Hello,

We rent cleaning equipment to hospitals, schools and offices. We want to add a mobile robot that drives itself round a building on a planned route and sprays a fine disinfectant mist. We would take about 1,000 a year. Hirers are not gentle: machines go in and out of vans, get pulled about by whatever sticks out, and are filled by people with ten minutes' training.

It must carry 16 L of diluted, mildly corrosive, water-based disinfectant and work for 3 hours on a charge at full output, drawing 220 W. We want at least 2.5 L of mist an hour, in droplets below 10 microns, so that surfaces stay dry to the touch. Liquid must never reach the electrics. Filling, rinsing and draining must need no tools.

The routes have 1:12 ramps and 5 mm door sills. It should reach 0.8 m/s and turn round in an 800 mm aisle. Keep it within 480 mm wide, 700 mm long and 1.5 m tall, and under 55 kg empty. Staff start it at the machine, standing up; we send schedules over Wi-Fi. It needs an emergency stop to ISO 13850 that brings it to rest within 0.5 m.

It has to use our existing docks. They charge 37 V packs through two spring contacts, one above the other, 151 and 179 mm above the floor and 100 mm out from the wall. An infrared beacon sits at 250 mm.

This is a mid-priced machine: cost matters, but so does getting it back in working order. We understand that you have castings, plastics tooling, machining, tube work, sheet metal, electronics and wiring in house or at regular suppliers.

Regards,
Fleet purchasing

## Design

### What the routes ask of it

I set the empty mass at 44 kg, so the full robot is 60 kg. The cases that size it are:

- **Ramp:** 60 × 9.81 × sin 4.8° = 49 N, plus 12 N of rolling and 30 N to pull away at 0.5 m/s². That makes 91 N.
- **Foot of a ramp:** a wheel between two casters must drop 177 × 233 / 410 / 12 = 8.4 mm to stay on the ground.
- **Hard use:** all 60 kg on the two drive wheels, 294 N each, and a 200 N pull at the head.

### Choices that fix the layout

| Choice | Taken | Alternative, and why it loses |
|---|---|---|
| Mist | Six piezo discs, 6 × 0.75 A × 37 V = 166 W | Air nozzle: 2.5 kg/h with its own mass of air at 4 bar needs about 200 W from the battery, with noise and a pump that wears |
| Feed | Shallow bath under the tank, kept level by a float valve | Discs in the tank itself: depth runs from about 160 mm to nothing, while they work under 35 mm |
| Drive axle | Middle of the body, casters at four corners | Axle at the rear casters: the nose sweeps a circle of 1.0 m, too wide for the aisle |
| Scanner | Slot in the nose, 227 to 281 mm up, about 270° free | On top: the mist pipe stands in its view, and it looks over low furniture |
| Body | Bent and welded sheet steel | Moulded body: tools over 500 mm long for 1,000 a year |

### Wheels that stay on the ground

With six wheels on a rigid frame, the middle pair would hang free at the foot of a ramp. Each drive wheel therefore slides on two 12 mm rods with ±10 mm of travel. Four springs press with about 54 N each (1.25 N/mm × 43 mm). At 8.4 mm of drop they still give 173 N together. With about 60 N of wheel weight and a friction of 0.4, that is 93 N of grip, against 61 N for steady climbing.

Direct hub motors leave no gearbox to wear. The ramp start needs 91 / 2 × 0.07 = 3.2 N·m a wheel; the motor gives 3.5 rated and 10 peak. At 820°/s the 140 mm wheel runs at 1.0 m/s.

The axle is clamped 30 mm from the tyre's middle. 294 N × 30 mm on its flatted, bored section (about 270 mm³) is 33 MPa. With as much force sideways at the tread it is 109 MPa; three times that, for shock and notch, stays under the 750 MPa yield of quenched and tempered 42CrMo4. The 6002 bearings carry about ten times the wheel's load at rest.

### Sixteen litres above a battery

At 1.7 MHz the usual capillary-wave formula gives droplets of about 3 microns. A blower pushes air into a chamber under the tank. The chamber's skirt dips 16 mm into the bath and seals it, and mist leaves by the chimney, a 72 mm pipe and a 45° elbow.

The float and the overflow pipe are 193 mm apart sideways. On a 1:12 side slope the liquid rises 16 mm at the pipe, which stands 30 mm above the bath. What overflows runs to a 1.5 L catch tank under the floor, and a sensor reports it a third full.

The 3 mm top plate is the roof over the electronics. Its seam and edges are sealed with foam, and a 15 mm coaming stands round the opening below.

### Pieces, materials and processes

| Pieces | Material | Process | What it asks of the shape |
|---|---|---|---|
| Floor, top plate, frame seat | S235, 3 mm | laser | flat outlines |
| Shell, deck, panels, head | DC01, 1.2 and 2 mm | laser, brake, weld, powder coat | mostly one thickness as bend radius |
| Rear frame | S235 tube, DC01 shoulder strips | saw, mill; laser, roll; weld | stock sections |
| Hubs, covers; wheel blocks | aluminium 6061-T6 | turn; saw and mill | seats on one axis |
| Axles; guide rods | 42CrMo4; hardened shaft steel | turn, mill flats; turn | standard bearing sizes |
| Tank, tank floor, housing, basin | ABS, 3 mm | injection moulding | draft, rounded inside corners |
| Valve, disc rings | PP | turning | round forms |
| Catch tank | HDPE | rotational moulding | rounded hollow |
| Mist, overflow and drain pipes | PVC | saw | stock tube |
| Gaskets, pads, filters | foam | die cutting | flat |

The tank and the bath's parts are moulded because ribs, baffles and sockets come with the form.

### Power, stop and wiring

The bought 37 V, 20.8 Ah pack holds 770 Wh. Discs, computers, sensors, screen, blower and fans take 197 W, and driving on the flat adds about 17 W. Motors, casters, bearings, ball bushes, scanner, cameras, computers and switches are also bought.

Two stop buttons in series feed all relay coils. Pressing either cuts the drives and the mist, and closes the motor phases through braking resistors. A rear button alone would be hidden from anyone in front, so the second faces forward on the frame's left upright. It sits 81 mm above the tank, which needs 58 mm to lift out. Four cables climb inside the frame's middle post; the front button's lead runs through the top rail and down that post to the rear button. The head is steel, so the Wi-Fi antenna sits in its ABS turret. Two connectors of different size join the atomizer, so they can't be swapped.

### Building and repairing it

Casters, sprung wheels, battery and power board go on the floor plate. The welded shell is lowered over them, then come deck, computers, frame and head, top plate, atomizer and tank. A wheel unclamps from below. With the tank off and the bath drained, one disc is changed from above with a pin key.

### Check against the request

- **1,000 a year:** the processes suit it; the hours a robot takes are to be worked out.
- **Cost:** not costed; to be priced before release.
- **16 L:** met, at about 160 mm depth; the level window ends at 150 mm and must reach higher.
- **3 hours at 220 W:** 770 / 220 = 3.5 h from a new pack, to be replaced at 660 Wh. Only 220 − 197 − 17 = 6 W is left for relays, controller, converter losses and the brakes' coils; their draw is to be worked out, then tested.
- **Mist:** six discs at a nominal 0.5 L/h give 3 L/h; output, droplet size and whether surfaces stay dry to be tested.
- **Dry electrics:** the openings under the tank are closed or rimmed. The scanner needs a 1 mm gap round it, which would let a spill in; a foam gasket under the slot's floor closes it. To be tested with a spill. Missed for mist: the fans draw it through coarse foam over the atomizer's bare boards, which need a coating and sealed plugs.
- **Corrosive liquid:** not shown for the ABS; the buyer must name the disinfectant, and loaded samples must be soaked in it.
- **No tools:** met. Lids and tank lift off. Pulling the overflow pipe drains the bath's 1.1 L into the catch tank, which must be emptied first and hangs on two knurled nuts. A few millilitres stay over each disc and are wiped out.
- **Ramps:** met on torque (3.3 N·m to start at 63 kg, of 10 peak) and travel; grip on damp floors to be tested. **Sills:** 10 mm of travel and 22 mm under the lowest screw heads; to be tested.
- **0.8 m/s:** met, 1.0 m/s.
- **800 mm aisle:** met; the head's rear corner sweeps a circle of about 660 mm.
- **Size:** met; 427 mm wide with the casters swung out, 593 mm long with the front ones swung forward, 1,329 mm tall.
- **Under 55 kg:** 44 kg intended, but a sum of the pieces comes nearer 47; to be weighed.
- **Starting it:** met; the screen's middle is 1.01 m up. **Schedules:** Wi-Fi is fitted; reception to be tested.
- **Emergency stop:** the buttons are 735 mm up at the rear and 905 mm at the front, within the standard's 0.6 to 1.7 m. Stopping distance on the level is estimated at 0.3 m; to be tested, with the circuit assessed. Missed on a ramp, where the robot slows to a creep but doesn't come to rest.
- **Dock:** met in place; the upper contact is wired positive, which the buyer must confirm. Contacts are at 151 and 179 mm and the receiver at 250 mm. The rear stop button stands 40 mm behind the contacts, inside the dock's 100 mm.

These weak spots remain open, with what must change or be settled:

- There is no holding brake, so a stopped robot creeps on a ramp. Each drive wheel needs a spring-applied brake with a hand release, strong enough to stop it downhill within 0.5 m from 0.8 m/s, to which the drive must be limited there: over (47 + 16) × (9.81 × sin 4.8° + 0.8² / 2 / 0.5) × 0.07 / 2 = 3.2 N·m; its room and current have to be worked out, and the stop tested on a ramp.
- No second valve backs up the float valve. If it sticks open and the warning is ignored, liquid past 1.5 L reaches the floor. A second valve in series, on its own float, must shut the tank before the bath overflows; room for it has to be found.
- The tank only rests on the housing, so it must be emptied and strapped for the van; rough handling there is missed. Hand latches must hold it to the housing, tested with a full tank. They can't be screwed through the tank's wall, and the body's width leaves only 3 mm beside it, so their place has to be worked out. Tank and bath must still travel empty, as the lids lie loose.
- A battery change means taking off the atomizer and the top plate. It must be timed, and the buyer asked whether that will do.
- The front stop button stands 425 mm behind the nose. Whether short staff can press it from there is to be tested.
- A 200 N pull at the head can put about 1.2 kN on each gusset's single top screw (200 × 600 / 52 / 2). This needs a pull test.
- A sideways pull at the head tips the empty robot at 47 × 9.81 × 147 / 1,010 = 67 N, so rough handling is missed here too. To stand 200 N there it needs fold-out feet that reach 200 × 1,010 / (47 × 9.81) = 438 mm to each side of its middle; room for them has to be found.

The model that follows doesn't have these changes yet: brakes, second valve, latches, fold-out feet, coated boards with sealed plugs, and a higher level window. I won't release it until all are in.

design.py (build123d, millimetres) builds the pieces and their assembly, and ends with product, the parts list, where each made piece names the folder of its shop programs. Part 1 of 4:

FILE: design.py
"""Autonomous spray disinfection robot: a sheet-steel base on two sprung hub wheels and four casters
an ultrasonic atomizer with a 16 L tank, and a screen head on a rear frame. The nose points to -y."""

from functools import cache
from math import cos, radians, sin, tan

from build123d import *


# ---- Stock and fasteners
SKIN, SHEET, PLATE = 1.2, 2, 3  # sheet steel; bends have one thickness as inner radius
WALL, DRAFT, CORE_DRAFT = 3, 1, 0.6  # mouldings
INSIDE_R, ROOT_R = WALL / 2, 1  # between the walls of mouldings, and at the roots of their ribs and bosses
EDGE_BREAK = 0.3  # on the cut edges of sheet pieces that are too large to tumble
CLEAR = {3: 3.4, 4: 4.5, 5: 5.5, 6: 6.6}
TAP_DRILL = {3: 2.5, 4: 3.3, 6: 5}
PILOT = {2.9: 2.3, 3.5: 2.8, 4.2: 3.3}
SHANK = {3: 4.2, 4: 5.4, 5: 6.4, 6: 8.7}  # mounting holes of self-clinching nuts and standoffs
RIVET_NUT = {4: (6, 10), 5: (7, 12), 6: (9, 14)}  # mounting hole and length
STANDOFF, BOARD = 8, 1.6
PLAY = 0.5  # between coated sheet pieces, and round what goes through them


def grid(dx, dy, x=0, y=0):
    return [(x + i * dx, y + j * dy) for j in (-1, 1) for i in (-1, 1)]


def pair(dx, y=0, x=0):
    return [(x - dx, y), (x + dx, y)]


def circle(r, count, start=0):
    return [(r * cos(a), r * sin(a)) for a in (radians(start + 360 * k / count) for k in range(count))]


def shifted(spots, x=0, y=0):
    return [(u + x, v + y) for u, v in spots]


# ---- Body
WIDTH, LENGTH, CORNER_R = 360, 540, 18
SIDE, END = WIDTH / 2, LENGTH / 2
INNER = SIDE - SKIN
FLOOR_Z, SLOT_LOW, SLOT_HIGH, DECK_Z = 112, 227, 281, 385
BODY_Z = FLOOR_Z + PLATE
SLOT_Y, SLOT_EDGE_R = -25, 4
SLOT_FLANGE, SLOT_RELIEF = 18, 1.5  # the slot's floor is folded down inside both side walls
SLOT_EDGE_Y = CORNER_R + SLOT_RELIEF - END
TONGUE, TONGUE_DEPTH = 180, 8  # the floor plate shows under the front wall
FRONT_WINDOW, FRONT_WINDOW_Z = (82, 31), 150
LUG_REACH, LUG_HEIGHT, LUG_WIDTH = 15, 20, 30
SIDE_LUG_Y, FRONT_LUG_X, REAR_LUG_X = 137, 72, 140
LUG_HOLES = [*grid(INNER - LUG_REACH, SIDE_LUG_Y), *pair(FRONT_LUG_X, -END + SKIN + LUG_REACH), *pair(REAR_LUG_X, END - SKIN - LUG_REACH)]
LEDGE_LENGTH, LEDGE_WIDTH, LEDGE_DROP = 500, 30, 15
DECK_HOLES = [*pair(168, -182), *pair(168, 162)]
PILLAR_X, PILLAR_Y = 160, 148
PILLARS = [*grid(PILLAR_X, PILLAR_Y), (0, -PILLAR_Y)]
DECK_OPENING, DECK_OPENING_Y = (280, 386), 63
COAMING_X, COAMING_Y, COAMING_HEIGHT = 146, -136, 15  # round that opening
POST_LENGTH, POST_WIDTH, POST_DEPTH, POST_REACH, POST_PITCH = 244, 22, 15, 13, 105
POST_Z = 244
PANEL_HOLES = [(x, POST_Z + k * POST_PITCH) for x in (POST_REACH - INNER, INNER - POST_REACH) for k in (-1, 0, 1)]

# ---- Rear panel, as seen from behind
CONTACT, CONTACT_Z, CONTACT_PITCH, STUD_X = (96, 18, 3), 165, 28, 30
CONTACT_BLOCK, CONTACT_WINDOW = (144, 80, 8), (112, 56)  # the block sets the contacts out beyond switch and socket
CONTACT_BLOCK_HOLES, CONTACT_STUDS = grid(64, 32), grid(STUD_X, CONTACT_PITCH / 2)
SWITCH_AT, RELEASE_AT, CHARGER_AT, DOCK_EYE_AT = (110, 340), (-110, 340), (55, 340), (0, 250)
BUTTON_D, CONNECTOR_D, DOCK_EYE_D = 22, 16, 12  # IEC 60947-5-1 panel hole; GX16; M12 barrel
SWITCH_KEY, SWITCH_LENGTH, RELEASE_LENGTH = 3, 36, 60
VENT, VENT_PITCH, VENT_COUNT, VENTS, VENT_FILTER = (4, 36), 10, 5, pair(120, 175), (60, 52, 3)  # below and beside the power board

# ---- Plinth
PLINTH_SIDE, PLINTH_FRONT, PLINTH_REAR, PLINTH_HEIGHT, PLINTH_R = SIDE - SHEET, -158, 268, 25, 3
PLINTH_SEAM, DRAIN = 94, (10, 14)
TOP_SEAM = 180  # the top plate lifts off in front of it
SEAM_CHANNEL, SEAM_GASKET = (24, 7), (2 * (PLINTH_SIDE - SHEET), 10, 8)  # they close that seam from below
PLINTH_GASKET, PLINTH_SQUEEZE = (3, 12), 1  # it seals the top plate's front and sides
GLANDS, GLAND_THREAD, GLAND_HEIGHT, ATOMIZER_LEAD = pair(50, 207), 12, 22, 5  # M12 x 1.5, for the atomizer's leads
DRAIN_PIPE, DRAIN_FROM, DRAIN_TO, DRAIN_GROMMET = (20, 1.5), 97, 475, 26  # it leads the bath's overflow into the catch tank
TOP_Z = DECK_Z + PLINTH_HEIGHT + PLATE
COUNTERSINK, COUNTERSUNK_HOLE = 9, 4.8  # ISO 10642 M4
GUSSET = [(168, 386), (266, 386), (266, 483), (228, 483), (168, 414)]
GUSSET_LOW_HOLES = [(185, 398), (217, 398), (254, 398)]
GUSSET_HIGH_Z = 465

# ---- Rear frame
FRAME_Y, FRAME_DEPTH, FRAME_TOP, FRAME_R = 238, 30, 957, 35
FRAME_HEIGHT = FRAME_TOP - TOP_Z
UPRIGHT, MIDDLE_POST, RAIL, TUBE_R = 45, 30, 40, 2
SOLE_LENGTH, SOLE_WALL, SOLE_R = 2 * (PLINTH_SIDE - UPRIGHT), 2.5, 4  # the bottom rail
UPRIGHT_LENGTH, MIDDLE_POST_LENGTH = FRAME_HEIGHT - RAIL, FRAME_HEIGHT - 2 * RAIL
SHOULDER_ANGLE, SHOULDER_LEG = 70, RAIL - FRAME_R - TUBE_R  # the strip that closes each end of the top rail
SOLE_HOLES, RIM_HOLES = [*pair(50), *pair(115)], [*pair(35), *pair(80)]
GROMMET_D, GROMMET_ROOM = 18, 20
STOP_Z, STOP_BOX, STOP_TRAVEL = 735, (68, 68, 45), 4  # behind the middle post, within the 600 to 1700 of ISO 13850
FRONT_STOP = (148, 905)  # x and z on the left upright; the tank needs 58 of the 81 under it to lift out
STOP_LUG, STOP_HOLES, STOP_GROMMET, STOP_RECESS = (24, 98, 3), [(0, -42), (0, 42)], 14, 8

# ---- Head; y from the frame's middle, z from the head's floor
HEAD_Z, HEAD_WIDTH, HEAD_HEIGHT, HEAD_R = FRAME_TOP + SHEET, 200, 107, 2
HEAD = [(-100, 0), (-58, HEAD_HEIGHT), (18, HEAD_HEIGHT), (78, 0)]
HEAD_FLANGE, HEAD_SCREW_IN = 24, 16
HEAD_HOLES = [*pair(70, HEAD[0][0] + HEAD_SCREW_IN), *pair(70, HEAD[3][0] - HEAD_SCREW_IN)]
CHEEK_X = HEAD_WIDTH / 2 - 0.5 - SKIN
SCREEN_CUTOUT, SCREEN_BEZEL, SCREEN_VIEW, SCREEN_HOLES = (166, 92), (188, 108, 3), (154, 86), grid(89, 36)  # 7 inch
SCREEN_PLANE = Plane(Plane.YZ.from_local_coords((Vector(HEAD[2]) + Vector(HEAD[3])) / 2), (-1, 0, 0), (0, HEAD_HEIGHT, HEAD[3][0] - HEAD[2][0]))
TURRET_Y, TURRET_D, TURRET_HEIGHT, TURRET_WALL = -21, 63, 46, 2.5
TURRET_HOLES, CAMERA_HOLES, CAMERA_BOSS, TURRET_CABLE, TURRET_SPIGOT = [(0, -22), (0, 22)], pair(20), 12, 10, 14
TURRET_GLASS = (59.8, 2)
TURRET_TOP, TURRET_SEAT = TURRET_D / 2 + 0.25, TURRET_HEIGHT - TURRET_GLASS[1]
TURRET_FOOT = TURRET_TOP - TURRET_HEIGHT * tan(radians(CORE_DRAFT))
TURRET_BORE = [(TURRET_TOP - WALL, TURRET_SEAT), (TURRET_FOOT - WALL, TURRET_WALL)]
ANTENNA_ARC, ANTENNA_WIDTH, ANTENNA_FOIL, ANTENNA_DOWN, ANTENNA_LEAD = 90, 7, 0.3, 6, 1.13  # it sticks in the turret, clear of the head's steel
START_AT, START_D = (-66, TURRET_Y), 16
HEAD_COMPUTER_AT, HEAD_COMPUTER_HOLES = (-18, -46), grid(46, 24)
SPEAKER_AT, SPEAKER_HOLES = (66, -48), pair(21)

# ---- Casters
CASTER_X, CASTER_YS, CASTER_TRAIL, CASTER_D, CASTER_WIDTH = 147, (-205, 205), 28, 76, 28
CASTERS = [(x, y) for y in CASTER_YS for x in (-CASTER_X, CASTER_X)]
CASTER_PLATE, CASTER_HOLES = (62, 70, 2.5), grid(21, 27)
CASTER_BOLTS = [spot for x, y in CASTERS for spot in shifted(CASTER_HOLES, x, y)]
CASTER_DROP = FLOOR_Z - CASTER_D / 2

# ---- Hub wheel, along its axis outward from the cover's face
WHEEL_D, TRACK, HUB_D, HUB_WIDTH, COVER = 140, 300, 116, 46, 3
AXLE_Z, WHEEL_X = WHEEL_D / 2, (TRACK - HUB_WIDTH) / 2
TYRE_WIDTH = HUB_WIDTH - 2 * COVER
HUB_BORE, HUB_FLOOR, HUB_RECESS_D = 100, 34, 26
BEARING_BORE, BEARING_D, BEARING_WIDTH, BEARING_FIT = 15, 32, 9, 0.01  # 6002; the turning outer rings are tight (M7), the inner rings slide on (g6)
BEARING_LAND, BEARING_BALL = 20.4, 4.8
WAVE_WASHER, WAVES, WAVE_ROOM = (20, 15.3, 0.3), 3, 1  # it takes up the end play behind the outer bearing
COVER_BEARING, COVER_WEB, COVER_BOSS_D = 2, 5, 40
COVER_HOLES, COVER_THREAD = circle(54, 6), 9
MAGNETS_FROM, MAGNETS_TO, STATOR_D, STATOR_BORE, STATOR_SEAT, STATOR_WEB = 10, 30, 89, 18, 19, 22
ENCODER_AT, ENCODER_HOLES = 13.5, [(14, -14), (14, 14)]
AXLE_D, AXLE_FLATS, AXLE_BORE, AXLE_COLLAR, AXLE_OUTLET, AXLE_OUTLET_D, AXLE_OUTLET_EDGE = 14.8, 13, 8, 20, 15, 6, 1.2
OUTLET_SLEEVE = (AXLE_OUTLET_D + 0.1, AXLE_OUTLET_D - 1, 7)  # it keeps the cores off the edges of the cross hole

# ---- Suspension
GUIDE_X, GUIDE_Y, GUIDE_D, GUIDE_LENGTH, GUIDE_THREAD, TRAVEL = 104, 40, 12, 180, 14, 10
GUIDES = grid(GUIDE_X, GUIDE_Y)
SPIGOT_D, SPIGOT_LENGTH, SPIGOT_FIT = 9, 1.8, 0.03  # the rods' ends sit in reamed holes of tray and tower
BLOCK, BLOCK_DROP, AXLE_SLOT = (32, 112, 85), 6, 15
BUSH_D, BUSH_LENGTH, BUSH_LIP, BUSH_EXIT = 21, 30, 2.5, 14  # LM12UU ball bushes in H7 bores, two on each rod
WASHER = {6: (12, 6.4, 1.6), 12: (24, 13, 2.5)}  # ISO 7089
HEAVY_WASHER = (17, 6.4, 3)  # DIN 7349; it bridges the hole round a spigot
SEAT_RECESS = WASHER[12][0] + 0.2
BUSH_SPAN = BLOCK[2] - BUSH_LIP - WASHER[12][2]
BUSH_SPACER = (BUSH_D - 1, 15, BUSH_SPAN - 2 * BUSH_LENGTH - 0.2)
AXLE_END, AXLE_SHOULDER = GUIDE_X - BLOCK[0] / 2 - WHEEL_X, GUIDE_X + BLOCK[0] / 2 - WHEEL_X
CLAMP, CLAMP_HOLES, CLAMP_THREAD = (32, 46, 8), [(0, -14), (0, 14)], 16
TRAY_Z, TRAY_WIDTH, TRAY_WALL_Y, TRAY_FLANGE, TRAY_FLANGE_X, TRAY_NOTCH = 27, 244, 94, 22, 78, 52
TRAY_HOLES = [*grid(108, 107)[:2], (-66, 107), (108, 107)]  # one flange is cut back for the drain pipe
GUARD_X, GUARD_RETURN, GUARD_HEIGHT = 177, 75, 80
GUIDE_Z = TRAY_Z + SHEET
BLOCK_Z, TOWER_Z = AXLE_Z - BLOCK_DROP, GUIDE_Z + GUIDE_LENGTH
BLOCK_TOP = BLOCK_Z + BLOCK[2]
BUFFER, SLEEVE_D, SLEEVE_BORE, SPRING_SEAT_D, SPRING_SEAT = 3, 18, 12.2, 26, 2
SLEEVE_LENGTH = BLOCK_Z - TRAVEL - BUFFER - GUIDE_Z
SPRING_GUIDE_LENGTH = TOWER_Z - BLOCK_TOP - TRAVEL - BUFFER
WHEEL_SPRING = dict(wire=2, outer=24, active_coils=12, free_length=101, fitted_length=TOWER_Z - SPRING_SEAT - BLOCK_TOP)  # 55 N each
TOWER_WIDTH, TOWER_Y, TOWER_FOOT, TOWER_HOLES = 34, 66, 94, grid(9, 85)
WHEEL_NOTCH_X, WHEEL_NOTCH = 84, 128
ARCH_X, ARCH_WIDTH, ARCH_Y, ARCH_FOOT, ARCH_HEIGHT = 122, 56, 66, 80, 40
FLOOR_GROMMETS, TIES, TIE_HOLE, TIE_HEIGHT = pair(45, 78), pair(45, 121), 4.8, 15

# ---- Inside the base
BATTERY, BATTERY_Y, BATTERY_PAD, PAD_SQUEEZE = (155, 195, 75), -62, (90, 36, 6), 2
HOLDER_WIDTH, HOLDER_FOOT, HOLDER_LIP, HOLDER_HOLES = 100, 122, 54, grid(35, 113)
HOLDER_HEIGHT = BATTERY[2] + BATTERY_PAD[2] - PAD_SQUEEZE
LIDAR_Y, LIDAR_BASE, LIDAR_D, LIDAR_HEAD = -219, (61, 54, 26), 44, 38  # its top shows in the slot
LIDAR_Z, LIDAR_HOLES = SLOT_LOW - LIDAR_BASE[2], grid(37, 10)
LIDAR_GASKET, LIDAR_GRIP = (81, 74, 6), 1  # it closes the gap between the slot's floor and the lidar
BRACKET_WIDTH, BRACKET_Y, BRACKET_FOOT_HOLES = 90, -239, pair(25, -219)
HATCH, HATCH_OPENING, HATCH_Y, HATCH_HOLES = (128, 86), (93, 74), -223, grid(55, 15, 0, -217)
DEPTH_CAMERA, DEPTH_CAMERA_HOLES = (80, 20, 24), pair(22, FRONT_WINDOW_Z)
SENSOR_PLUG, PLUG_WINDOW = (12, 7, 16), (18, 12)  # both sensors are plugged through the bracket
BRIDGE_X, BRIDGE_Y, BRIDGE_LENGTH, BRIDGE_HEIGHT, BRIDGE_FOOT, BRIDGE_HOLES = 92, 187, 130, 92, 115, grid(106, 50)
DRIVER, DRIVER_HOLES = (136, 97, 31), grid(76, 36)
COMPUTER_AT, COMPUTER, COMPUTER_HOLES = (50, -77), (120, 100, 38), grid(66, 38)
CONTROLLER_AT = (-85, -80)

# ---- Catch tank, under the floor between the rear casters
CATCH_SIDE, CATCH_Z, CATCH_HEIGHT, CATCH_R = [(96, 95), (108, 107), (108, 140), (72, 156), (72, 264)], 38, 66, 6
CATCH_PAD, CATCH_INLET = (100, 50, 10), DRAIN_PIPE[0] + 1
CRADLE_X, CRADLE_Y, CRADLE_WIDTH, CRADLE_FOOT, CRADLE_HOLES = CATCH_SIDE[-1][0] + 1, 187, 56, 100, pair(88)
CATCH_SENSOR_D, CATCH_SENSOR_LENGTH, CATCH_SENSOR_Z = 18, 40, 60  # M18 barrel; it trips at a third of the tank

# ---- Circuit boards: outline, mounting holes and sockets
POWER_BOARD, POWER_HOLES = (196, 124), grid(79, 57) + [(0, -57), (0, 57)]
POWER_PLUGS = {"battery": (-72, 42), "switch": (-34, 47), "drive": (58, 44), "mist": (39, 6), "dock": (-76, 4), "charger": (-76, -14), "left brake": (66, 26), "right brake": (66, -13),
               "controller": (-52, -56), "computer": (18, -56), "head": (32, -56), "stop": (46, -56),
               "left release": (90, 4), "right release": (90, -35), "release": (90, -51), "inhibit": (90, 22)}
CONTROLLER_BOARD, CONTROLLER_HOLES = (100, 60), grid(45, 25)
CONTROLLER_PLUGS = {"power": (-26, 24), "driver": (-4, 24), "mist": (12, 24), "eye": (28, 24), "computer": (26, -24), "start": (-26, -24), "catch": (-6, -24)}
MIST_BOARD, MIST_HOLES = (150, 60), grid(70, 25)
MIST_PLUGS = {"power": (54, 2), "signal": (-54, 4), "knob": (10, -24), "level": (-8, -24), "blower": (-26, -24), "right fan": (-68, 8), "left fan": (-68, -8), "cut-out": (-56, -24)}
MIST_OUTPUTS = [(x, 23) for x in range(-40, 41, 16)]
OSCILLATOR_BOARD, OSCILLATOR_HOLES, OSCILLATOR_PLUG = (40, 40), [(-15, 15), (15, -15)], (-8, -14)
CONTACT_PINS, CONTACT_PIN_HOLE = [(0, 0), (7, 0)], 1  # under a disc's middle electrode, and under the rim of its face electrode
TRANSISTOR_AT, DRIVER_HOLE = (12, 13), 7  # the transistor's screw is reached through the board
TO220, TO220_TAB, TO220_HOLE_IN, TO220_LEGS = (16, 10, 4.7), 2.7, 3.3, [(-17, k * 2.54) for k in (-1, 0, 1)]  # TO-220F, from its screw hole

# ---- Atomizer; y from the pipe, z from the seam between tank and housing
PIPE_Y, SEAM_Z = 26, 571
ATOMIZER, BEVEL = (354, 340), 13
TANK_HEIGHT, TANK_R, HOUSING_HEIGHT, HOUSING_R = 219, 30, 153, 45
HOUSING_FLOOR = WALL - HOUSING_HEIGHT
GRIP_ANGLES, GRIP_DEPTH, GRIP_RUN = (0, 22), 1, 20  # two steps on the round, low on each side
WELD_Z = 5  # the tank's weld line
LIP_DEPTH, LIP_WALL, LIP_TAPER, SLOSH_BAFFLE = 15, 2.5, 3, (166, 3.2, 105)
LID, LID_R, LID_LEDGE = (290, 220), 20, 8
LID_POCKET, LID_POCKET_X = (18, 44, 14), 115
LID_FLUTE, LID_FLUTE_PITCH, LID_BORDER = (4, 0.6), 14, 6  # slanting flutes
LEVEL_WINDOW, LEVEL_WINDOW_Z, LEVEL_BEVEL = (19, 129), 90, 1
PANEL, PANEL_R, KNOB_Z, PANEL_BEAD = (137, 95, 2), 5, -60, 2
KNOB_D, KNOB_FACE_D, KNOB_HEIGHT, KNOB_SWEEP, KNOB_OFF = 42, 36, 15, 270, 225
KNOB_SKIRT, KNOB_GRIP_D = 5, 38
KNOB_SHAFT, KNOB_FLAT, KNOB_BUSH, POT_LUG = 6, 1.5, 8, (-7.8, 0)  # D shaft 6 x 4.5 in an M8 bush
KNOB_BOSS_D, KNOB_BOSS_Z, KNOB_SLIT = 9.6, 5.5, 1
FEET, FOOT_D, FOOT_HEIGHT = grid(118, 118), 16, SEAM_Z - HOUSING_HEIGHT - TOP_Z
FOOT_STANDOFF, FOOT_BORE = (7.1, 5, 12), 8.2  # the feet go over M5 standoffs in the top plate and are screwed to them
FOOT_TOP = TOP_Z - PLATE + FOOT_STANDOFF[2] + 0.2 - SEAM_Z
FOOT_TUBE, FOOT_SOCKET, FOOT_SCREW, FOOT_NUT = (12, 3), (18, 8), (5, 155), (5, 8, 4.7)  # tubes lead the screws down from the basin's deck
PROPS, PROP_D = [spot for y in (-135, 0, 135) for spot in pair(146, y)], 6  # studs under the housing's round edges
GRILLE, GRILLE_PITCH, GRILLE_COUNT, GRILLE_Z = (5, 80), 9, 16, -85
AIR_FILTER, AIR_FILTER_Z, FILTER_NOTCH = (159, 124, 10), -77, (166, 150)  # it is drawn up through a notch in the basin's deck
FILTER_RIB, FILTER_RIB_X, FILTER_RIB_Y, FILTER_RIB_TOP = (3.2, 14), 81, 153, -40
SOCKET_Z, SOCKETS, SOCKET_FRONT = -50, {"Power": (100, 20), "Signal": (-100, 12)}, 9  # GX20 and GX12 in the rear wall, as seen from behind
PLUG_AXIS, PLUG_DROP = 17, 26
WEEP_HOLES = pair(100, -150)
FANS, FAN, FAN_BORE, FAN_HOLES, FAN_COLLAR = pair(87.5), (60, 60, 15), 57, grid(25, 25), 8  # under the fins
FAN_SCREWS = [spot for x, y in FANS for spot in shifted(FAN_HOLES, x, y)]
# Basin and what it carries
BASIN_DECK, WELL, WELL_Y, WELL_R, WELL_FLOOR = -6, (260, 160), 20, 14, -73
WELL_UNDER = WELL_FLOOR - WALL
BASIN_INSET, BASIN_RIM, TUBE_HOLE = 7.5, 5, FOOT_TUBE[0] + 1
BASIN_POSTS, BASIN_BOSS = grid(121, 66, 0, WELL_Y), 14
MIST_BOARD_Y, MIST_BOARD_BOSS = -112, 12
DISCS, DISC_D, DISC_HOLE, SEAL_D, SEAL_ROOM = [(x, y) for y in (-22, 22) for x in (-42, 0, 42)], 20, 17, 25, 4
DISC_THICKNESS, SEAL_SQUEEZE, DISC_WASHER = 1.2, 0.8, (25, 17, 0.5)
SEAL_Z, CUP_D, CUP_TOP = WELL_UNDER - SEAL_ROOM, 33, -66  # each disc lies in a cup of its own, and is changed from above
DISC_Z = SEAL_Z + (SEAL_ROOM - DISC_THICKNESS) / 2
RING_THREAD, RING_PITCH, CUP_THREAD = 28, 1.5, 11
RING_LENGTH, RING_BORE, RING_FLANGE, RING_RELIEF = CUP_TOP - SEAL_Z - SEAL_ROOM - DISC_WASHER[2], 18, (34, 5), 2.5
RING_KEY_HOLES, RING_KEY_D, RING_KEY_DEPTH = pair(13), 3, 2.5
SINK, SINK_Z, SINK_HOLES = (216, 110, 5), SEAL_Z - WALL, [(x, y) for y in (-49, 49) for x in (-56, 0, 56)]
FIN, FIN_PITCH, FIN_COUNT, SPACER, CUT_OUT_AT = (2, 38), 6.5, 7, (6, 3.2, 6), (22, -49)
SINK_WINDOWS, SINK_WINDOW_D = shifted(DISCS, -CONTACT_PINS[1][0] / 2), 12  # for the contact pins
OSCILLATOR_Z = SINK_Z - SINK[2] - SPACER[2]
SINK_FINS = [(SINK[0] - FIN[0]) / 2 - k * FIN_PITCH for k in reversed(range(FIN_COUNT))]
OSCILLATOR_SCREWS, TRANSISTOR_SCREWS = ([(x - u, y + v) for x, y in DISCS for u, v in spots] for spots in (OSCILLATOR_HOLES, [TRANSISTOR_AT]))
STANDPIPE, STANDPIPE_Y, STANDPIPE_TOP = (30, 20), 72, BASIN_DECK + BASIN_RIM
BATH_Z, FREEBOARD = -42, 30  # 35 over the discs; it reaches the overflow at a tilt of 8.7 degrees
OVERFLOW_AT, OVERFLOW, OVERFLOW_TOP = (-90, 85), (16, 1.5), BATH_Z + FREEBOARD  # pulled out, it drains the bath
OVERFLOW_SOCKET, OVERFLOW_DEPTH, SPOUT, SPOUT_Z = 22, 10, (14, 11), -103
DRAIN_AT, DRAIN_ROOM = (OVERFLOW_AT[0], OVERFLOW_AT[1] + PIPE_Y), 26
BLOWER_HOLES, BLOWER_GASKET, BLOWER_GAP, BLOWER_AXIS = [(-52, 0), (28, 0)], 3, 2, (-14, -35)
SKIRT, SKIRT_Y, SKIRT_DEPTH, BAFFLE, BAFFLE_Y = (150, 136), 24, 58, (70, 3, 82), 53
HOOD_Z = BATH_Z + 100  # the mist chamber's ceiling, clear of all six fountains
SKIRT_R, SKIRT_PLAY, LEAD_IN, LEAD_IN_Z, RIB, RIB_X, RIB_Y, RIB_FLANGE = 14, 0.6, 14, -18, 3, 58, 8, 20  # sloped ribs centre the skirt before it reaches float or standpipe
LEVEL_SWITCH_AT, GLAND = (-112, 66), 1.6  # a gland squeezes its 2 mm O-ring by a fifth
FLOAT_X, PIVOT_Y, PIVOT_Z, FLOAT_SWING, FLOAT_RISE, FLOAT_ARM = 103, -22, -34, 12, 11.4, 10
FLOAT, FLOAT_BASE, FLOAT_Y, FLOAT_DROP, FORK_GAP, PIN_D, PIN_LENGTH = (46, 64, 25), 2, 80, 13, 26, 4, 35
LEVEL_SCREW, LEVEL_NUT, LEVEL_BOSS = (3, 12), (3, 5.5, 1.5), (8, 11)  # it sets the bath, 4 mm a turn, and takes up 2 mm each way at the valve
FORK_HOLES, FORK_Z, LEVER_WIDTH = [(0, -8), (0, 8)], -55, 12
VALVE_AT = (FLOAT_X, PIVOT_Y - FLOAT_ARM)
VALVE_THREAD, VALVE_LENGTH, VALVE_FLANGE, VALVE_RIM = 20, 17, (30, 3), (15.5, 15, 0.5)
VALVE_PORTS, VALVE_PORT_D, STEM_D, STEM_LENGTH, STEM_FIT, VALVE_WASHER = circle(5.2, 3), 3.5, 4, 40, 0.1, 1.5
VALVE_SEAT = WALL + GLAND + VALVE_FLANGE[1]
VALVE_HEAD, VALVE_FOOT = (17, 7, 4), (10, 8, 5)  # diameter, height, depth of the bore
STEM_Z = VALVE_SEAT + VALVE_WASHER + VALVE_HEAD[2] - STEM_LENGTH
VALVE_FOOT_Z = STEM_Z + VALVE_FOOT[2] - VALVE_FOOT[1]
VALVE_LIFT = (FLOAT_ARM + 1) * sin(radians(FLOAT_SWING))
STRAINER_D, STRAINER_HEIGHT = 34, 22
VALVE_SPRING = dict(wire=0.5, outer=6, active_coils=12, free_length=18, fitted_length=round(VALVE_SEAT - VALVE_LENGTH - VALVE_FOOT_Z - VALVE_FOOT[1], 1))  # 1.5 N
CHIMNEY_D, CHIMNEY_TOP = 68, 194

# ---- Pipe and spray head
PIPE_D, PIPE_WALL, PIPE_FROM, PIPE_TO = 72, 2, 768, 1250
COLLAR_D, COLLAR_TOP_D, COLLAR_HEIGHT = 120, 88, 23
SOCKET_D, SOCKET_DEPTH = 77, 28
SOCKET_MOUTH, SOCKET_ROOT, TAPE, TAPE_WIDTH = 73.8, 73.2, 1, 12  # the sockets squeeze foam tape by a third
SOCKET_R = (SOCKET_ROOT - PIPE_D) / 2  # at the socket's floor, clear of the pipe's end
COLLAR_BAND, COLLAR_LAND, COLLAR_SOCKET = 17, (72.9, 72.4), 25  # under the tape the collar guides the bare pipe
ELBOW_ANGLE, ELBOW_NECK = 45, 16
DIFFUSER_D, DIFFUSER_HEIGHT, VANES = 56, 17, 8
VANE_R = 0.8  # under the disc and at the vanes' roots


# ======== Features that many pieces share


def holes(spots, d, plane=Plane.XY, depth=None):
    """Holes square to plane in the part being built: through all, or depth to each side of it."""
    with Locations(plane), Locations(*spots):
        Hole(d / 2, depth)


def tapped(spots, d, plane, depth):
    holes(spots, d, plane, depth)
    holes(spots, TAP_DRILL[d], plane, depth + d / 2 + 1)


def bosses(spots, d, plane, height, draft=DRAFT):
    """Drafted bosses that rise from plane."""
    with Locations(plane), Locations(*spots):
        Cone(d / 2, d / 2 - height * tan(radians(draft)), height, align=(Align.CENTER, Align.CENTER, Align.MIN))


def cores(spots, d, plane, depth, draft=CORE_DRAFT):
    """Drafted holes, d at their mouth on plane, that run along its normal."""
    with Locations(plane), Locations(*spots):
        Cone(d / 2, d / 2 - depth * tan(radians(draft)), depth, align=(Align.CENTER, Align.CENTER, Align.MIN), mode=Mode.SUBTRACT)


def break_edges(sheet, t):
    """Brushing breaks the outline and the openings on both faces; round holes are covered by their fasteners."""
    cut = sheet.faces().filter_by(lambda face: 2 * face.area < t * sum(edge.length for edge in face.edges()))
    chamfer((cut.edges() & (sheet.faces() - cut).edges()).filter_by(lambda edge: not edge.is_closed), EDGE_BREAK)


def inside_corners(piece, *heights):
    """The edges at which two faces meet in a sharp hollow: all, or those that lie level at one of the heights."""
    normals = {}
    for face in piece.faces():
        for edge in face.edges():
            if not heights or any(all(abs((edge @ k).Z - z) < 0.01 for k in (0, 0.5, 1)) for z in heights):
                normals.setdefault(edge, []).append(face.normal_at(edge @ 0.5))
    return ShapeList(edge for edge, ways in normals.items() if ways[0].get_angle(ways[-1]) > 30 and ways[0].cross(ways[-1]).dot(edge % 0.5) < 0)


def level(z, down=False):
    """The plane at height z, with x and y kept; facing down, y is reversed, so spots go through flipped()."""
    return Plane((0, 0, z), (1, 0, 0), (0, 0, -1 if down else 1))


def flipped(spots):
    return [(x, -y) for x, y in spots]


def oblong(size, r=0, spots=((0, 0),), plane=Plane.XY):
    with BuildSketch(plane) as sketch:
        with Locations(*spots):
            if 2 * r == min(size[:2]):
                SlotOverall(max(size[:2]), 2 * r, rotation=90 * (size[1] > size[0]))
            elif r:
                RectangleRounded(*size[:2], r)
            else:
                Rectangle(*size[:2])
    return sketch.sketch


def outline(points, r=0, plane=Plane.XZ):
    """A closed outline; on the XZ plane it is the half section (radius, height) of a round piece."""
    with BuildSketch(plane) as sketch:
        Polygon(*points, align=None)
        if r:
            fillet(sketch.vertices(), r)
    return sketch.sketch


def folded(line, t, plane, r=None):
    """The section of a sheet t thick that lies to the left of line, bent with inner radius r at each corner."""
    near = [Vector(p) for p in line]
    ways = [(b - a).normalized() for a, b in zip(near, near[1:])]
    lefts = [Vector(-way.Y, way.X) for way in ways]
    mitres = [lefts[0], *((a + b) / (1 + a.dot(b)) for a, b in zip(lefts, lefts[1:])), lefts[-1]]
    far = [p + mitre * t for p, mitre in zip(near, mitres)]
    with BuildSketch(plane) as section:
        Polygon(*near, *far[::-1], align=None)
        for k in range(1, len(near) - 1):
            inner, outer = (far[k], near[k]) if ways[k - 1].cross(ways[k]).Z > 0 else (near[k], far[k])
            fillet(section.vertices().sort_by_distance(inner)[0], r or t)
            fillet(section.vertices().sort_by_distance(outer)[0], (r or t) + t)
    return section.sketch


def hat(half, foot, height):
    """The underside of a bridge with a foot at each end."""
    return [(-foot, 0), (-half, 0), (-half, height), (half, height), (half, 0), (foot, 0)]


def slots(size, pitch, count, plane):
    return oblong(size, size[0] / 2, [((k - (count - 1) / 2) * pitch, 0) for k in range(count)], plane)


@cache
def make_ring(outer, bore, length):
    """Sleeves, washers, bushes and the envelopes of coil springs."""
    with BuildPart() as ring:
        with BuildSketch():
            Circle(outer / 2)
            if bore:
                Circle(bore / 2, mode=Mode.SUBTRACT)
        extrude(amount=length)
    return ring.part


# ======== Chassis


def make_floor_plate(brushed=True):
    with BuildPart() as plate:
        with BuildSketch():
            with Locations((0, (TONGUE_DEPTH - SKIN) / 2)):
                RectangleRounded(2 * INNER - 1, LENGTH - TONGUE_DEPTH - SKIN, CORNER_R - 2)
            with Locations((0, SKIN + 0.3 - END)):
                RectangleRounded(TONGUE, 2 * TONGUE_DEPTH, 2, align=(Align.CENTER, Align.MIN))
            with Locations(*pair(SIDE)):
                RectangleRounded(2 * (SIDE - WHEEL_NOTCH_X), WHEEL_NOTCH, 6, mode=Mode.SUBTRACT)
            with Locations((0, HATCH_Y)):
                RectangleRounded(*HATCH_OPENING, 4, mode=Mode.SUBTRACT)
        extrude(amount=PLATE)
        holes(CASTER_BOLTS + TRAY_HOLES, SHANK[6])
        holes([DRAIN_AT], DRAIN_PIPE[0] + 2 * PLAY)
        holes(LUG_HOLES, CLEAR[5])
        holes([spot for x in (GUIDE_X, -GUIDE_X) for spot in shifted(TOWER_HOLES, x)], SHANK[5])
        holes(shifted(HOLDER_HOLES, 0, BATTERY_Y) + shifted(BRIDGE_HOLES, 0, BRIDGE_Y) + HATCH_HOLES, SHANK[5])
        holes(shifted(DRIVER_HOLES, 0, BRIDGE_Y), SHANK[4])
        holes(FLOOR_GROMMETS, GROMMET_D)
        holes(TIES, TIE_HOLE)
        holes(shifted(CRADLE_HOLES, 0, CRADLE_Y), 5)
        if brushed:
            break_edges(plate, PLATE)
    return plate.part


def make_wheel_arch():
    """It keeps what the tyre throws up out of the body."""
    with BuildPart() as arch:
        extrude(folded(hat(ARCH_Y, ARCH_FOOT, ARCH_HEIGHT), SKIN, Plane.YZ), ARCH_WIDTH)
    return arch.part


def make_arch_cheek():
    with BuildPart() as cheek:
        with BuildSketch() as plan:
            Rectangle(2 * ARCH_Y, ARCH_HEIGHT, align=(Align.CENTER, Align.MIN))
            fillet(plan.vertices().group_by(Axis.Y)[-1], SKIN)
        extrude(amount=SKIN)
    return cheek.part


def make_drain_pipe():
    d, wall = DRAIN_PIPE
    return make_ring(d, d - 2 * wall, DRAIN_TO - DRAIN_FROM)


def catch_body(inset=0):
    with BuildPart() as body:
        with BuildSketch(level(inset)):
            add(outline(CATCH_SIDE + [(-x, y) for x, y in CATCH_SIDE[::-1]], CATCH_R + 1, Plane.XY))
            if inset:
                offset(amount=-inset)
        extrude(amount=CATCH_HEIGHT - 2 * inset)
        fillet(body.edges().filter_by(Plane.XY), CATCH_R - inset)
    return body.part


def make_catch_tank():
    """It holds 1.5 L, more than the whole bath, and vents round the drain pipe."""
    with BuildPart() as tank:
        add(catch_body())
        add(catch_body(WALL), mode=Mode.SUBTRACT)
        holes([DRAIN_AT], CATCH_INLET, level(CATCH_HEIGHT), 2 * WALL)
    return tank.part


def make_catch_cradle(brushed=True):
    """It comes down with the catch tank when its two knurled nuts are off."""
    with BuildPart() as cradle:
        extrude(folded(hat(CRADLE_X, CRADLE_FOOT, CATCH_Z - FLOOR_Z)[::-1], SKIN, Plane.XZ), CRADLE_WIDTH / 2, both=True)
        holes(CRADLE_HOLES, CLEAR[6])
        if brushed:
            break_edges(cradle, SKIN)
    return cradle.part


def make_pad(size):
    with BuildPart() as pad:
        extrude(oblong(size, 3), size[2])
    return pad.part


def make_catch_pad():
    return make_pad(CATCH_PAD)


def make_sensor_hatch():
    """It comes off downward with the lidar and the depth camera on it."""
    with BuildPart() as hatch:
        extrude(oblong(HATCH, 4, [(0, HATCH_Y)]), SHEET)
        holes(HATCH_HOLES + BRACKET_FOOT_HOLES, CLEAR[5])
    return hatch.part


def make_drive_tray():
    """A wheel is unclamped and taken out through the notch on its side."""
    wall, height = TRAY_WALL_Y, FLOOR_Z - TRAY_Z
    line = [(-wall - TRAY_FLANGE, height - SHEET), (-wall, height - SHEET), (-wall, 0), (wall, 0), (wall, height - SHEET), (wall + TRAY_FLANGE, height - SHEET)]
    with BuildPart() as tray:
        extrude(folded(line, SHEET, Plane.YZ), TRAY_WIDTH / 2, both=True)
        extrude(oblong((2 * (SIDE - TRAY_FLANGE_X), LENGTH), 0, [(-SIDE, END)], level(GUARD_HEIGHT)), height, mode=Mode.SUBTRACT)
        holes(TRAY_HOLES, CLEAR[6])
        holes(GUIDES, SPIGOT_D)
        holes([(0, CATCH_SENSOR_Z - TRAY_Z)], CATCH_SENSOR_D + PLAY, Plane.XZ.offset(-wall), PLATE)
        extrude(oblong((2 * (SIDE - WHEEL_NOTCH_X), TRAY_NOTCH), 6, pair(SIDE)), SHEET, mode=Mode.SUBTRACT)
    return tray.part


def make_wheel_guard():
    wall = TRAY_WALL_Y + SHEET
    with BuildPart() as guard:
        extrude(folded([(-GUARD_RETURN, -wall), (0, -wall), (0, wall), (-GUARD_RETURN, wall)], SHEET, Plane.XY), GUARD_HEIGHT)
    return guard.part


def make_spring_tower():
    with BuildPart() as tower:
        extrude(folded(hat(TOWER_Y, TOWER_FOOT, TOWER_Z - BODY_Z), PLATE, Plane.YZ), TOWER_WIDTH / 2, both=True)
        holes(TOWER_HOLES, CLEAR[5])
        holes([(0, -GUIDE_Y), (0, GUIDE_Y)], SPIGOT_D)
    return tower.part


def make_battery_tray():
    side = BATTERY[0] / 2 + 1.5 + SKIN
    with BuildPart() as tray:
        extrude(folded([(-side, 20), (-side, 0), (side, 0), (side, 20)], SKIN, Plane.XZ), HOLDER_FOOT, both=True)
        holes(HOLDER_HOLES, CLEAR[5])
    return tray.part


def make_battery_clamp():
    """One holds each end of the pack, which is tilted out through the deck when the rear one is off."""
    end = BATTERY[1] / 2 + PLAY
    with BuildPart() as clamp:
        extrude(folded([(end - HOLDER_LIP, HOLDER_HEIGHT), (end, HOLDER_HEIGHT), (end, 0), (HOLDER_FOOT, 0)], PLATE, Plane.YZ), HOLDER_WIDTH / 2, both=True)
        holes(HOLDER_HOLES[2:], CLEAR[5])
    return clamp.part


def make_inner_frame():
    with BuildPart() as bridge:
        extrude(folded(hat(BRIDGE_X - SHEET, BRIDGE_FOOT, BRIDGE_HEIGHT - SHEET), SHEET, Plane.XZ), BRIDGE_LENGTH / 2, both=True)
        holes(BRIDGE_HOLES, CLEAR[5])
        holes(POWER_HOLES, SHANK[3])
        extrude(oblong((90, 44), 8, [(0, BRIDGE_HEIGHT / 2)], Plane.YZ), BRIDGE_FOOT, both=True, mode=Mode.SUBTRACT)
    return bridge.part


def make_lidar_bracket():
    height = LIDAR_Z - FLOOR_Z
    with BuildPart() as bracket:
        extrude(folded([(44, height), (0, height), (0, 0), (36, 0)], SHEET, Plane.YZ), BRACKET_WIDTH / 2, both=True)
        holes(shifted(LIDAR_HOLES, 0, LIDAR_Y - BRACKET_Y), SHANK[3], level(height), PLATE)
        holes(shifted(BRACKET_FOOT_HOLES, 0, -BRACKET_Y), SHANK[5], depth=PLATE)
        holes(shifted(DEPTH_CAMERA_HOLES, 0, -FLOOR_Z), CLEAR[3], Plane.XZ)
        extrude(oblong(PLUG_WINDOW, 3, [(0, LIDAR_Y - BRACKET_Y)], level(height)), -SHEET, mode=Mode.SUBTRACT)
        extrude(oblong(PLUG_WINDOW, 3, [(0, FRONT_WINDOW_Z - FLOOR_Z)], Plane.XZ), -SHEET, mode=Mode.SUBTRACT)
    return bracket.part


# ======== Hub wheel and suspension


def axle_profile():
    """(radius, place) along the outside, from the clamped end."""
    shank, journal, collar, seat = AXLE_D / 2, (BEARING_BORE - BEARING_FIT) / 2, AXLE_COLLAR / 2, STATOR_BORE / 2 + 0.02
    inner, outer, tip = COVER_BEARING + BEARING_WIDTH, HUB_FLOOR - WAVE_ROOM, HUB_FLOOR + BEARING_WIDTH
    return [(shank - 0.5, AXLE_END), (shank, AXLE_END + 0.5), (shank, COVER_BEARING - 1), (journal, COVER_BEARING - 0.5), (journal, inner), (collar, inner),
            (collar, STATOR_SEAT), (seat, STATOR_SEAT), (seat, outer - 1), (seat - 0.4, outer), (journal, outer), (journal, tip - 0.5), (journal - 0.5, tip)]


def make_axle():
    """The lead's jacket ends in the bore; the phases leave by one side of the cross hole, the encoder's cores by the other."""
    profile = axle_profile()
    with BuildPart() as axle:
        revolve(outline([(0, AXLE_END), *profile, (0, profile[-1][1])]), Axis.Z)
        holes([(0, 0)], AXLE_BORE, level(AXLE_END), STATOR_SEAT - AXLE_END)
        with Locations(*(Plane((way * AXLE_COLLAR / 2, 0, AXLE_OUTLET), z_dir=(way, 0, 0)) for way in (-1, 1))):
            CounterSinkHole(AXLE_OUTLET_D / 2, (AXLE_OUTLET_D + AXLE_OUTLET_EDGE) / 2, AXLE_COLLAR / 2, 90)
        extrude(oblong((4, AXLE_COLLAR), 0, pair(AXLE_FLATS / 2 + 2), level(AXLE_END)), AXLE_SHOULDER - AXLE_END, mode=Mode.SUBTRACT)
    return axle.part


def hub_profiles():
    """The outside and the bore, each from the open end."""
    rim, bore, seat, shoulder = HUB_D / 2, HUB_BORE / 2, (BEARING_D - BEARING_FIT) / 2, HUB_FLOOR + BEARING_WIDTH
    outside = [(rim - 0.5, COVER), (rim, COVER + 0.5), (rim, COVER + TYRE_WIDTH), (rim + 2, COVER + TYRE_WIDTH), (rim + 2, HUB_WIDTH - 1), (rim + 1, HUB_WIDTH)]
    inside = [(bore + 0.5, COVER), (bore, COVER + 0.5), (bore, MAGNETS_TO), (bore - 3, MAGNETS_TO), (bore - 3, HUB_FLOOR), (seat + 0.5, HUB_FLOOR),
              (seat, HUB_FLOOR + 0.5), (seat, shoulder), (HUB_RECESS_D / 2, shoulder)]
    return outside, inside


def make_hub():
    outside, inside = hub_profiles()
    with BuildPart() as hub:
        revolve(outline([*outside, (0, HUB_WIDTH), (0, HUB_WIDTH - 2), (HUB_RECESS_D / 2, HUB_WIDTH - 2), *inside[::-1]]), Axis.Z)
        tapped(COVER_HOLES, 4, level(COVER), COVER_THREAD)
    return hub.part


def cover_profiles():
    """The outside and the bore, each from the bearing's side."""
    top, boss, spigot, seat = COVER_BEARING + BEARING_WIDTH, COVER_BOSS_D / 2 - 0.03, HUB_BORE / 2 - 0.03, (BEARING_D - BEARING_FIT) / 2
    outside = [(boss - 0.5, top), (boss, top - 0.5), (boss, COVER_WEB), (spigot - 0.5, COVER_WEB), (spigot, COVER_WEB - 0.5), (spigot, COVER), (HUB_D / 2, COVER), (HUB_D / 2, 0)]
    inside = [(seat + 0.5, top), (seat, top - 0.5), (seat, COVER_BEARING), (12, COVER_BEARING), (12, COVER_BEARING - 0.5), (8, COVER_BEARING - 0.5), (8, 0)]
    return outside, inside


def make_hub_cover():
    outside, inside = cover_profiles()
    with BuildPart() as cover:
        revolve(outline(outside + inside[::-1]), Axis.Z)
        holes(COVER_HOLES, CLEAR[4])
    return cover.part


def make_tyre():
    with BuildPart() as tyre:
        Cylinder(WHEEL_D / 2, TYRE_WIDTH)
        fillet(tyre.edges().filter_by(GeomType.CIRCLE), 6)
        Hole(HUB_D / 2 + 0.02)
    return tyre.part


def make_stator():
    """18 wound teeth on a web and hub."""
    stack = MAGNETS_TO - MAGNETS_FROM
    with BuildPart() as stator:
        bore = STATOR_BORE / 2
        revolve(outline([(bore, STATOR_SEAT), (12, STATOR_SEAT), (12, STATOR_WEB), (28, STATOR_WEB), (28, MAGNETS_FROM), (31, MAGNETS_FROM),
                         (31, MAGNETS_TO), (28, MAGNETS_TO), (28, STATOR_WEB + 5), (12, STATOR_WEB + 5), (12, HUB_FLOOR - 3), (bore, HUB_FLOOR - 3)]), Axis.Z)
        with BuildSketch(level(MAGNETS_FROM)):
            Circle(STATOR_D / 2)
            Circle(STATOR_D / 2 - 2.5, mode=Mode.SUBTRACT)
            with PolarLocations(STATOR_D / 2, 18, 10):
                Rectangle(8, 2, mode=Mode.SUBTRACT)
        extrude(amount=stack)
        with Locations((0, 0, MAGNETS_FROM + stack / 2)), PolarLocations(36.3, 18):
            Box(12, 9.5, stack + 6)
        holes(ENCODER_HOLES, 3)
    return stator.part


def make_magnet_ring():
    """20 magnets in a steel ring."""
    with BuildPart() as ring:
        with BuildSketch():
            Circle(HUB_BORE / 2 - 0.05)
            Circle(STATOR_D / 2 + 0.5, mode=Mode.SUBTRACT)
            with PolarLocations(STATOR_D / 2, 20):
                Rectangle(6, 1.5, mode=Mode.SUBTRACT)
        extrude(amount=MAGNETS_TO - MAGNETS_FROM)
    return ring.part

def make_encoder_head():
    """The board with the Hall sensors and the encoder's read head, on two posts."""
    with BuildPart() as head:
        with BuildSketch():
            Circle(26)
            Circle(13, mode=Mode.SUBTRACT)
            split(bisect_by=Plane.YZ)
        extrude(amount=BOARD)
        bosses(ENCODER_HOLES, 6, Plane.XY, STATOR_WEB - ENCODER_AT)
        extrude(oblong((5, 6), 0, [(22.5, 0)]), -1.5)
        holes(ENCODER_HOLES, CLEAR[3])
    return head.part


def make_bearing_ring(inner):
    """The balls are drawn as one bead on the outer ring, which runs in the inner ring's groove."""
    with BuildPart() as ring:
        add(make_ring(BEARING_LAND, BEARING_BORE, BEARING_WIDTH) if inner else make_ring(BEARING_D, BEARING_LAND + 0.1, BEARING_WIDTH))
        with Locations((0, 0, BEARING_WIDTH / 2)):
            Torus((BEARING_BORE + BEARING_D) / 4, BEARING_BALL / 2, mode=Mode.SUBTRACT if inner else Mode.ADD)
    return ring.part


def make_wave_washer():
    """Its crests are drawn a tenth into the shoulder and the bearing that they press apart."""
    outer, bore, thick = WAVE_WASHER
    crest = (WAVE_ROOM - thick) / 2 + 0.1
    with BuildPart() as washer:
        for wave in range(WAVES):
            planes = (Plane.XZ.rotated((0, 0, 360 * (wave + k / 8) / WAVES)) for k in range(9))
            loft([oblong(((outer - bore) / 2, thick), 0, [((outer + bore) / 4, crest * cos(radians(45 * k)))], plane) for k, plane in enumerate(planes)], ruled=True)
    return washer.part


def make_v_ring():
    """It is stretched over the axle, and its lip presses on the cover."""
    bore = AXLE_D / 2 - 0.25
    with BuildPart() as seal:
        revolve(outline([(bore, -5), (10.5, -5), (10.5, -2.5), (9.5, -2), (12, 0.5), (10.5, 0.5), (bore, -2)]), Axis.Z)
    return seal.part


def make_wheel_block():
    """Each bore takes two ball bushes and a spacer, between its lip and the washer that seats the spring."""
    rods, top = [(0, -GUIDE_Y), (0, GUIDE_Y)], level(BLOCK[2])
    with BuildPart() as block:
        extrude(oblong(BLOCK), BLOCK[2])
        extrude(oblong((BLOCK[0], AXLE_SLOT)), BLOCK_DROP + AXLE_FLATS / 2, mode=Mode.SUBTRACT)
        holes(rods, BUSH_EXIT)
        holes(rods, SEAT_RECESS, top, WASHER[12][2])
        with Locations(level(BUSH_LIP + BUSH_SPAN)), Locations(*rods):
            CounterSinkHole(BUSH_D / 2, BUSH_D / 2 + 0.5, BUSH_SPAN, 90)
        tapped(CLAMP_HOLES, 6, Plane.XY, CLAMP_THREAD)
    return block.part


def make_bush_spacer():
    return make_ring(*BUSH_SPACER)


def make_axle_clamp():
    with BuildPart() as clamp:
        extrude(oblong(CLAMP, 3), CLAMP[2])
        holes(CLAMP_HOLES, CLEAR[6])
    return clamp.part


def rod_end():
    """(radius, place) of a rod's lower end, from its face to the ground shaft; its shoulder is at 0."""
    spigot, r = (SPIGOT_D - SPIGOT_FIT) / 2, GUIDE_D / 2
    return [(spigot - 0.3, -SPIGOT_LENGTH), (spigot, 0.3 - SPIGOT_LENGTH), (spigot, 0), (r - 0.3, 0), (r, 0.8)]


def make_guide_rod():
    end = [(0, -SPIGOT_LENGTH), *rod_end()]
    with BuildPart() as rod:
        revolve(outline(end + [(r, GUIDE_LENGTH - z) for r, z in end[::-1]]), Axis.Z)
        for z in (-SPIGOT_LENGTH, GUIDE_LENGTH + SPIGOT_LENGTH):
            tapped([(0, 0)], 6, level(z), GUIDE_THREAD)
    return rod.part


def make_stop_sleeve():
    with BuildPart() as sleeve:
        revolve(outline([(SLEEVE_BORE / 2, 0), (SLEEVE_D / 2, 0), (SLEEVE_D / 2, SLEEVE_LENGTH - 0.5), (SLEEVE_D / 2 - 0.5, SLEEVE_LENGTH), (SLEEVE_BORE / 2, SLEEVE_LENGTH)]), Axis.Z)
    return sleeve.part


def make_spring_guide():
    """Seat and mandrel of a wheel spring; its end is the upper stop."""
    bore, r, length = SLEEVE_BORE / 2, SLEEVE_D / 2, SPRING_GUIDE_LENGTH
    with BuildPart() as guide:
        revolve(outline([(bore, 0), (SPRING_SEAT_D / 2, 0), (SPRING_SEAT_D / 2, SPRING_SEAT), (r, SPRING_SEAT), (r, length - 0.5), (r - 0.5, length), (bore, length)]), Axis.Z)
    return guide.part


def make_buffer():
    """A rubber washer that grips the rod."""
    return make_ring(SLEEVE_D, GUIDE_D - 0.3, BUFFER)


def make_wheel_spring():
    return make_ring(WHEEL_SPRING["outer"], WHEEL_SPRING["outer"] - 2 * WHEEL_SPRING["wire"], WHEEL_SPRING["fitted_length"])


# ======== Caster


def make_caster_plate():
    with BuildPart() as plate:
        extrude(oblong(CASTER_PLATE, 6), -CASTER_PLATE[2])
        revolve(outline([(0, -CASTER_PLATE[2]), (24, -CASTER_PLATE[2]), (22, -8), (0, -8)]), Axis.Z)
        holes(CASTER_HOLES, CLEAR[6])
    return plate.part


def make_caster_fork():
    gap, axle = CASTER_WIDTH / 2 + 2, (CASTER_TRAIL, -CASTER_DROP)
    with BuildPart() as fork:
        revolve(outline([(0, -8), (24, -8), (26, -10), (26, -18), (0, -18)]), Axis.Z)
        with BuildSketch(Plane.YZ.offset(gap), Plane.YZ.offset(-gap - 2.5)):
            Polygon((-18, -14), (18, -14), (36, -40), (axle[0] + 10, axle[1]), (axle[0] - 7, axle[1] - 7), (-18, -32), align=None)
            with Locations(axle):
                Circle(10)
        extrude(amount=2.5)
        extrude(oblong((2 * gap, 2.5), 0, [(0, -16.75)], level(-32)), 16)
        holes([axle], 8, Plane.YZ)
    return fork.part


def make_caster_axle():
    """The bolt with its nut."""
    reach = CASTER_WIDTH / 2 + 4.5
    with BuildPart() as axle:
        Cylinder(4, 2 * reach + 18)
        with BuildSketch(level(reach), level(-reach, down=True)):
            RegularPolygon(7.5, 6)
        extrude(amount=6.5)
    return axle.part


def make_caster_hub():
    half, rim = CASTER_WIDTH / 2, CASTER_D / 2 - 9
    side = [(4.05, half + 1.5), (11, half + 1.5), (12, half - 1), (21, half - 1), (22, half - 4), (rim - 4, half - 4), (rim - 3, half), (rim, half), (rim, 4), (rim + 2, 4)]
    with BuildPart() as hub:
        revolve(outline(side + flipped(side)[::-1]), Axis.Z)
    return hub.part


def make_caster_tread():
    with BuildPart() as tread:
        Cylinder(CASTER_D / 2, CASTER_WIDTH)
        fillet(tread.edges().filter_by(GeomType.CIRCLE), 5)
        add(make_caster_hub(), mode=Mode.SUBTRACT)
        Hole(CASTER_D / 2 - 9)
    return tread.part


# ======== Shell, deck and plinth


def make_shell(brushed=True):
    """Both sides and the lower front in one sheet."""
    low, high, top = (z - BODY_Z for z in (SLOT_LOW, SLOT_HIGH, DECK_Z))
    with BuildPart() as shell:
        extrude(folded([(-SIDE, END), (-SIDE, -END), (SIDE, -END), (SIDE, END)], SKIN, Plane.XY, CORNER_R - SKIN), low)
        with BuildSketch(Plane.YZ.offset(INNER), Plane.YZ.offset(-SIDE)) as cheek:
            Polygon((SLOT_Y, low), (END, low), (END, top), (-END, top), (-END, high), (SLOT_Y, high), align=None)
            fillet(cheek.vertices().sort_by_distance((-END, top))[0], 2 * SKIN)
        extrude(amount=SKIN)
        extrude(oblong((WIDTH, SLOT_Y - SLOT_EDGE_Y), 0, [(0, (SLOT_Y + SLOT_EDGE_Y) / 2)], level(low)), -SLOT_EDGE_R, mode=Mode.SUBTRACT)
        extrude(oblong(FRONT_WINDOW, 1, [(0, FRONT_WINDOW_Z - BODY_Z)], Plane.XZ.offset(END)), -SKIN, mode=Mode.SUBTRACT)
        if brushed:
            break_edges(shell, SKIN)
    return shell.part


def make_slot_floor():
    """Its folds are the round edges along the slot; the reliefs at their ends are welded shut."""
    line, flat = [(INNER, SKIN - SLOT_FLANGE), (INNER, SKIN), (-INNER, SKIN), (-INNER, SKIN - SLOT_FLANGE)], INNER - SLOT_EDGE_R - 2 * SKIN
    with BuildPart() as floor:
        with BuildSketch():
            with Locations((0, SKIN - END)):
                RectangleRounded(2 * INNER, END, CORNER_R - SKIN, align=(Align.CENTER, Align.MIN))
            split(bisect_by=Plane.XZ.offset(END - CORNER_R))
            with Locations((0, SLOT_EDGE_Y)):
                Rectangle(2 * flat, 2 * SLOT_RELIEF)
        extrude(amount=SKIN)
        extrude(folded(line, SKIN, Plane.XZ.offset(-SLOT_EDGE_Y), SLOT_EDGE_R), SLOT_Y + SKIN - SLOT_EDGE_Y, (0, 1, 0))
        extrude(oblong((LIDAR_BASE[0] + 2, LIDAR_BASE[1] + 2), 4, [(0, LIDAR_Y)]), SKIN, mode=Mode.SUBTRACT)
    return floor.part


def make_lidar_gasket():
    """It is stuck under the slot's floor and grips the lidar's base, which slides out of it downward; drawn as free."""
    with BuildPart() as gasket:
        extrude(oblong(LIDAR_GASKET, 4), LIDAR_GASKET[2])
        extrude(oblong([size - 2 * LIDAR_GRIP for size in LIDAR_BASE[:2]], 2), LIDAR_GASKET[2], mode=Mode.SUBTRACT)
    return gasket.part


def make_slot_roof():
    """Roof and back wall of the lidar slot; the computers stand on it."""
    front = -END + SKIN + PLAY
    with BuildPart() as roof:
        extrude(folded([(front, 14), (front, 0), (SLOT_Y, 0), (SLOT_Y, SLOT_LOW - SLOT_HIGH)], SKIN, Plane.YZ), INNER, both=True)
        holes(shifted(COMPUTER_HOLES, *COMPUTER_AT) + shifted(CONTROLLER_HOLES, *CONTROLLER_AT), SHANK[3])
    return roof.part


def make_shell_lug():
    with BuildPart() as lug:
        extrude(folded([(-LUG_REACH - 9, 0), (0, 0), (0, LUG_HEIGHT)], SHEET, Plane.XZ), LUG_WIDTH / 2, both=True)
        holes([(-LUG_REACH, 0)], SHANK[5])
    return lug.part


def make_deck_ledge():
    """It is pierced for either side."""
    with BuildPart() as ledge:
        extrude(folded([(0, -LEDGE_DROP), (0, 0), (-LEDGE_WIDTH, 0)], SHEET, Plane.XZ), LEDGE_LENGTH / 2, both=True)
        holes([(x - INNER, way * y) for x, y in DECK_HOLES if x > 0 for way in (-1, 1)], SHANK[3])
        holes([(x - INNER, y) for x, y in PILLARS if x > 0], SHANK[4])
    return ledge.part


def make_rear_post():
    with BuildPart() as post:
        extrude(folded([(0, -POST_DEPTH), (0, 0), (-POST_WIDTH, 0)], SHEET, Plane.XY), POST_LENGTH / 2, both=True)
        holes([(-POST_REACH, k * POST_PITCH) for k in (-1, 0, 1)], SHANK[4], Plane.XZ)
    return post.part


def make_rear_panel(brushed=True):
    """Drawn flat, with y up from its lower edge."""
    with BuildPart() as panel:
        extrude(oblong((2 * (INNER - PLAY), DECK_Z - BODY_Z), 1, [(0, (DECK_Z - BODY_Z) / 2)]), SKIN)
        up = level(0).shift_origin((0, -BODY_Z, 0))
        extrude(oblong(CONTACT_WINDOW, 4, [(0, CONTACT_Z)], up), SKIN, mode=Mode.SUBTRACT)
        for x, z in VENTS:
            extrude(slots(VENT, VENT_PITCH, VENT_COUNT, up.shift_origin((x, z - BODY_Z, 0))), SKIN, mode=Mode.SUBTRACT)
        holes(PANEL_HOLES + shifted(CONTACT_BLOCK_HOLES, 0, CONTACT_Z), CLEAR[4], up)
        holes([SWITCH_AT, RELEASE_AT], BUTTON_D + PLAY, up)
        extrude(oblong((SWITCH_KEY + PLAY, 4), 0, shifted([SWITCH_AT, RELEASE_AT], 0, BUTTON_D / 2), up), SKIN, mode=Mode.SUBTRACT)
        holes([CHARGER_AT], CONNECTOR_D + PLAY, up)
        holes([DOCK_EYE_AT], DOCK_EYE_D + PLAY, up)
        if brushed:
            break_edges(panel, SKIN)
    return panel.part


def make_vent_filter():
    return make_pad(VENT_FILTER)


def make_contact_block():
    with BuildPart() as block:
        extrude(oblong(CONTACT_BLOCK, 5), CONTACT_BLOCK[2])
        holes(CONTACT_BLOCK_HOLES + CONTACT_STUDS, CLEAR[4])
    return block.part


def make_charging_contact():
    with BuildPart() as contact:
        extrude(oblong(CONTACT, CONTACT[1] / 2), CONTACT[2])
        holes(pair(STUD_X), 4)
    return contact.part


def make_front_window():
    """Black acrylic that lets infrared through."""
    with BuildPart() as window:
        extrude(oblong((FRONT_WINDOW[0] + 14, FRONT_WINDOW[1] + 14), 3), 2)
    return window.part
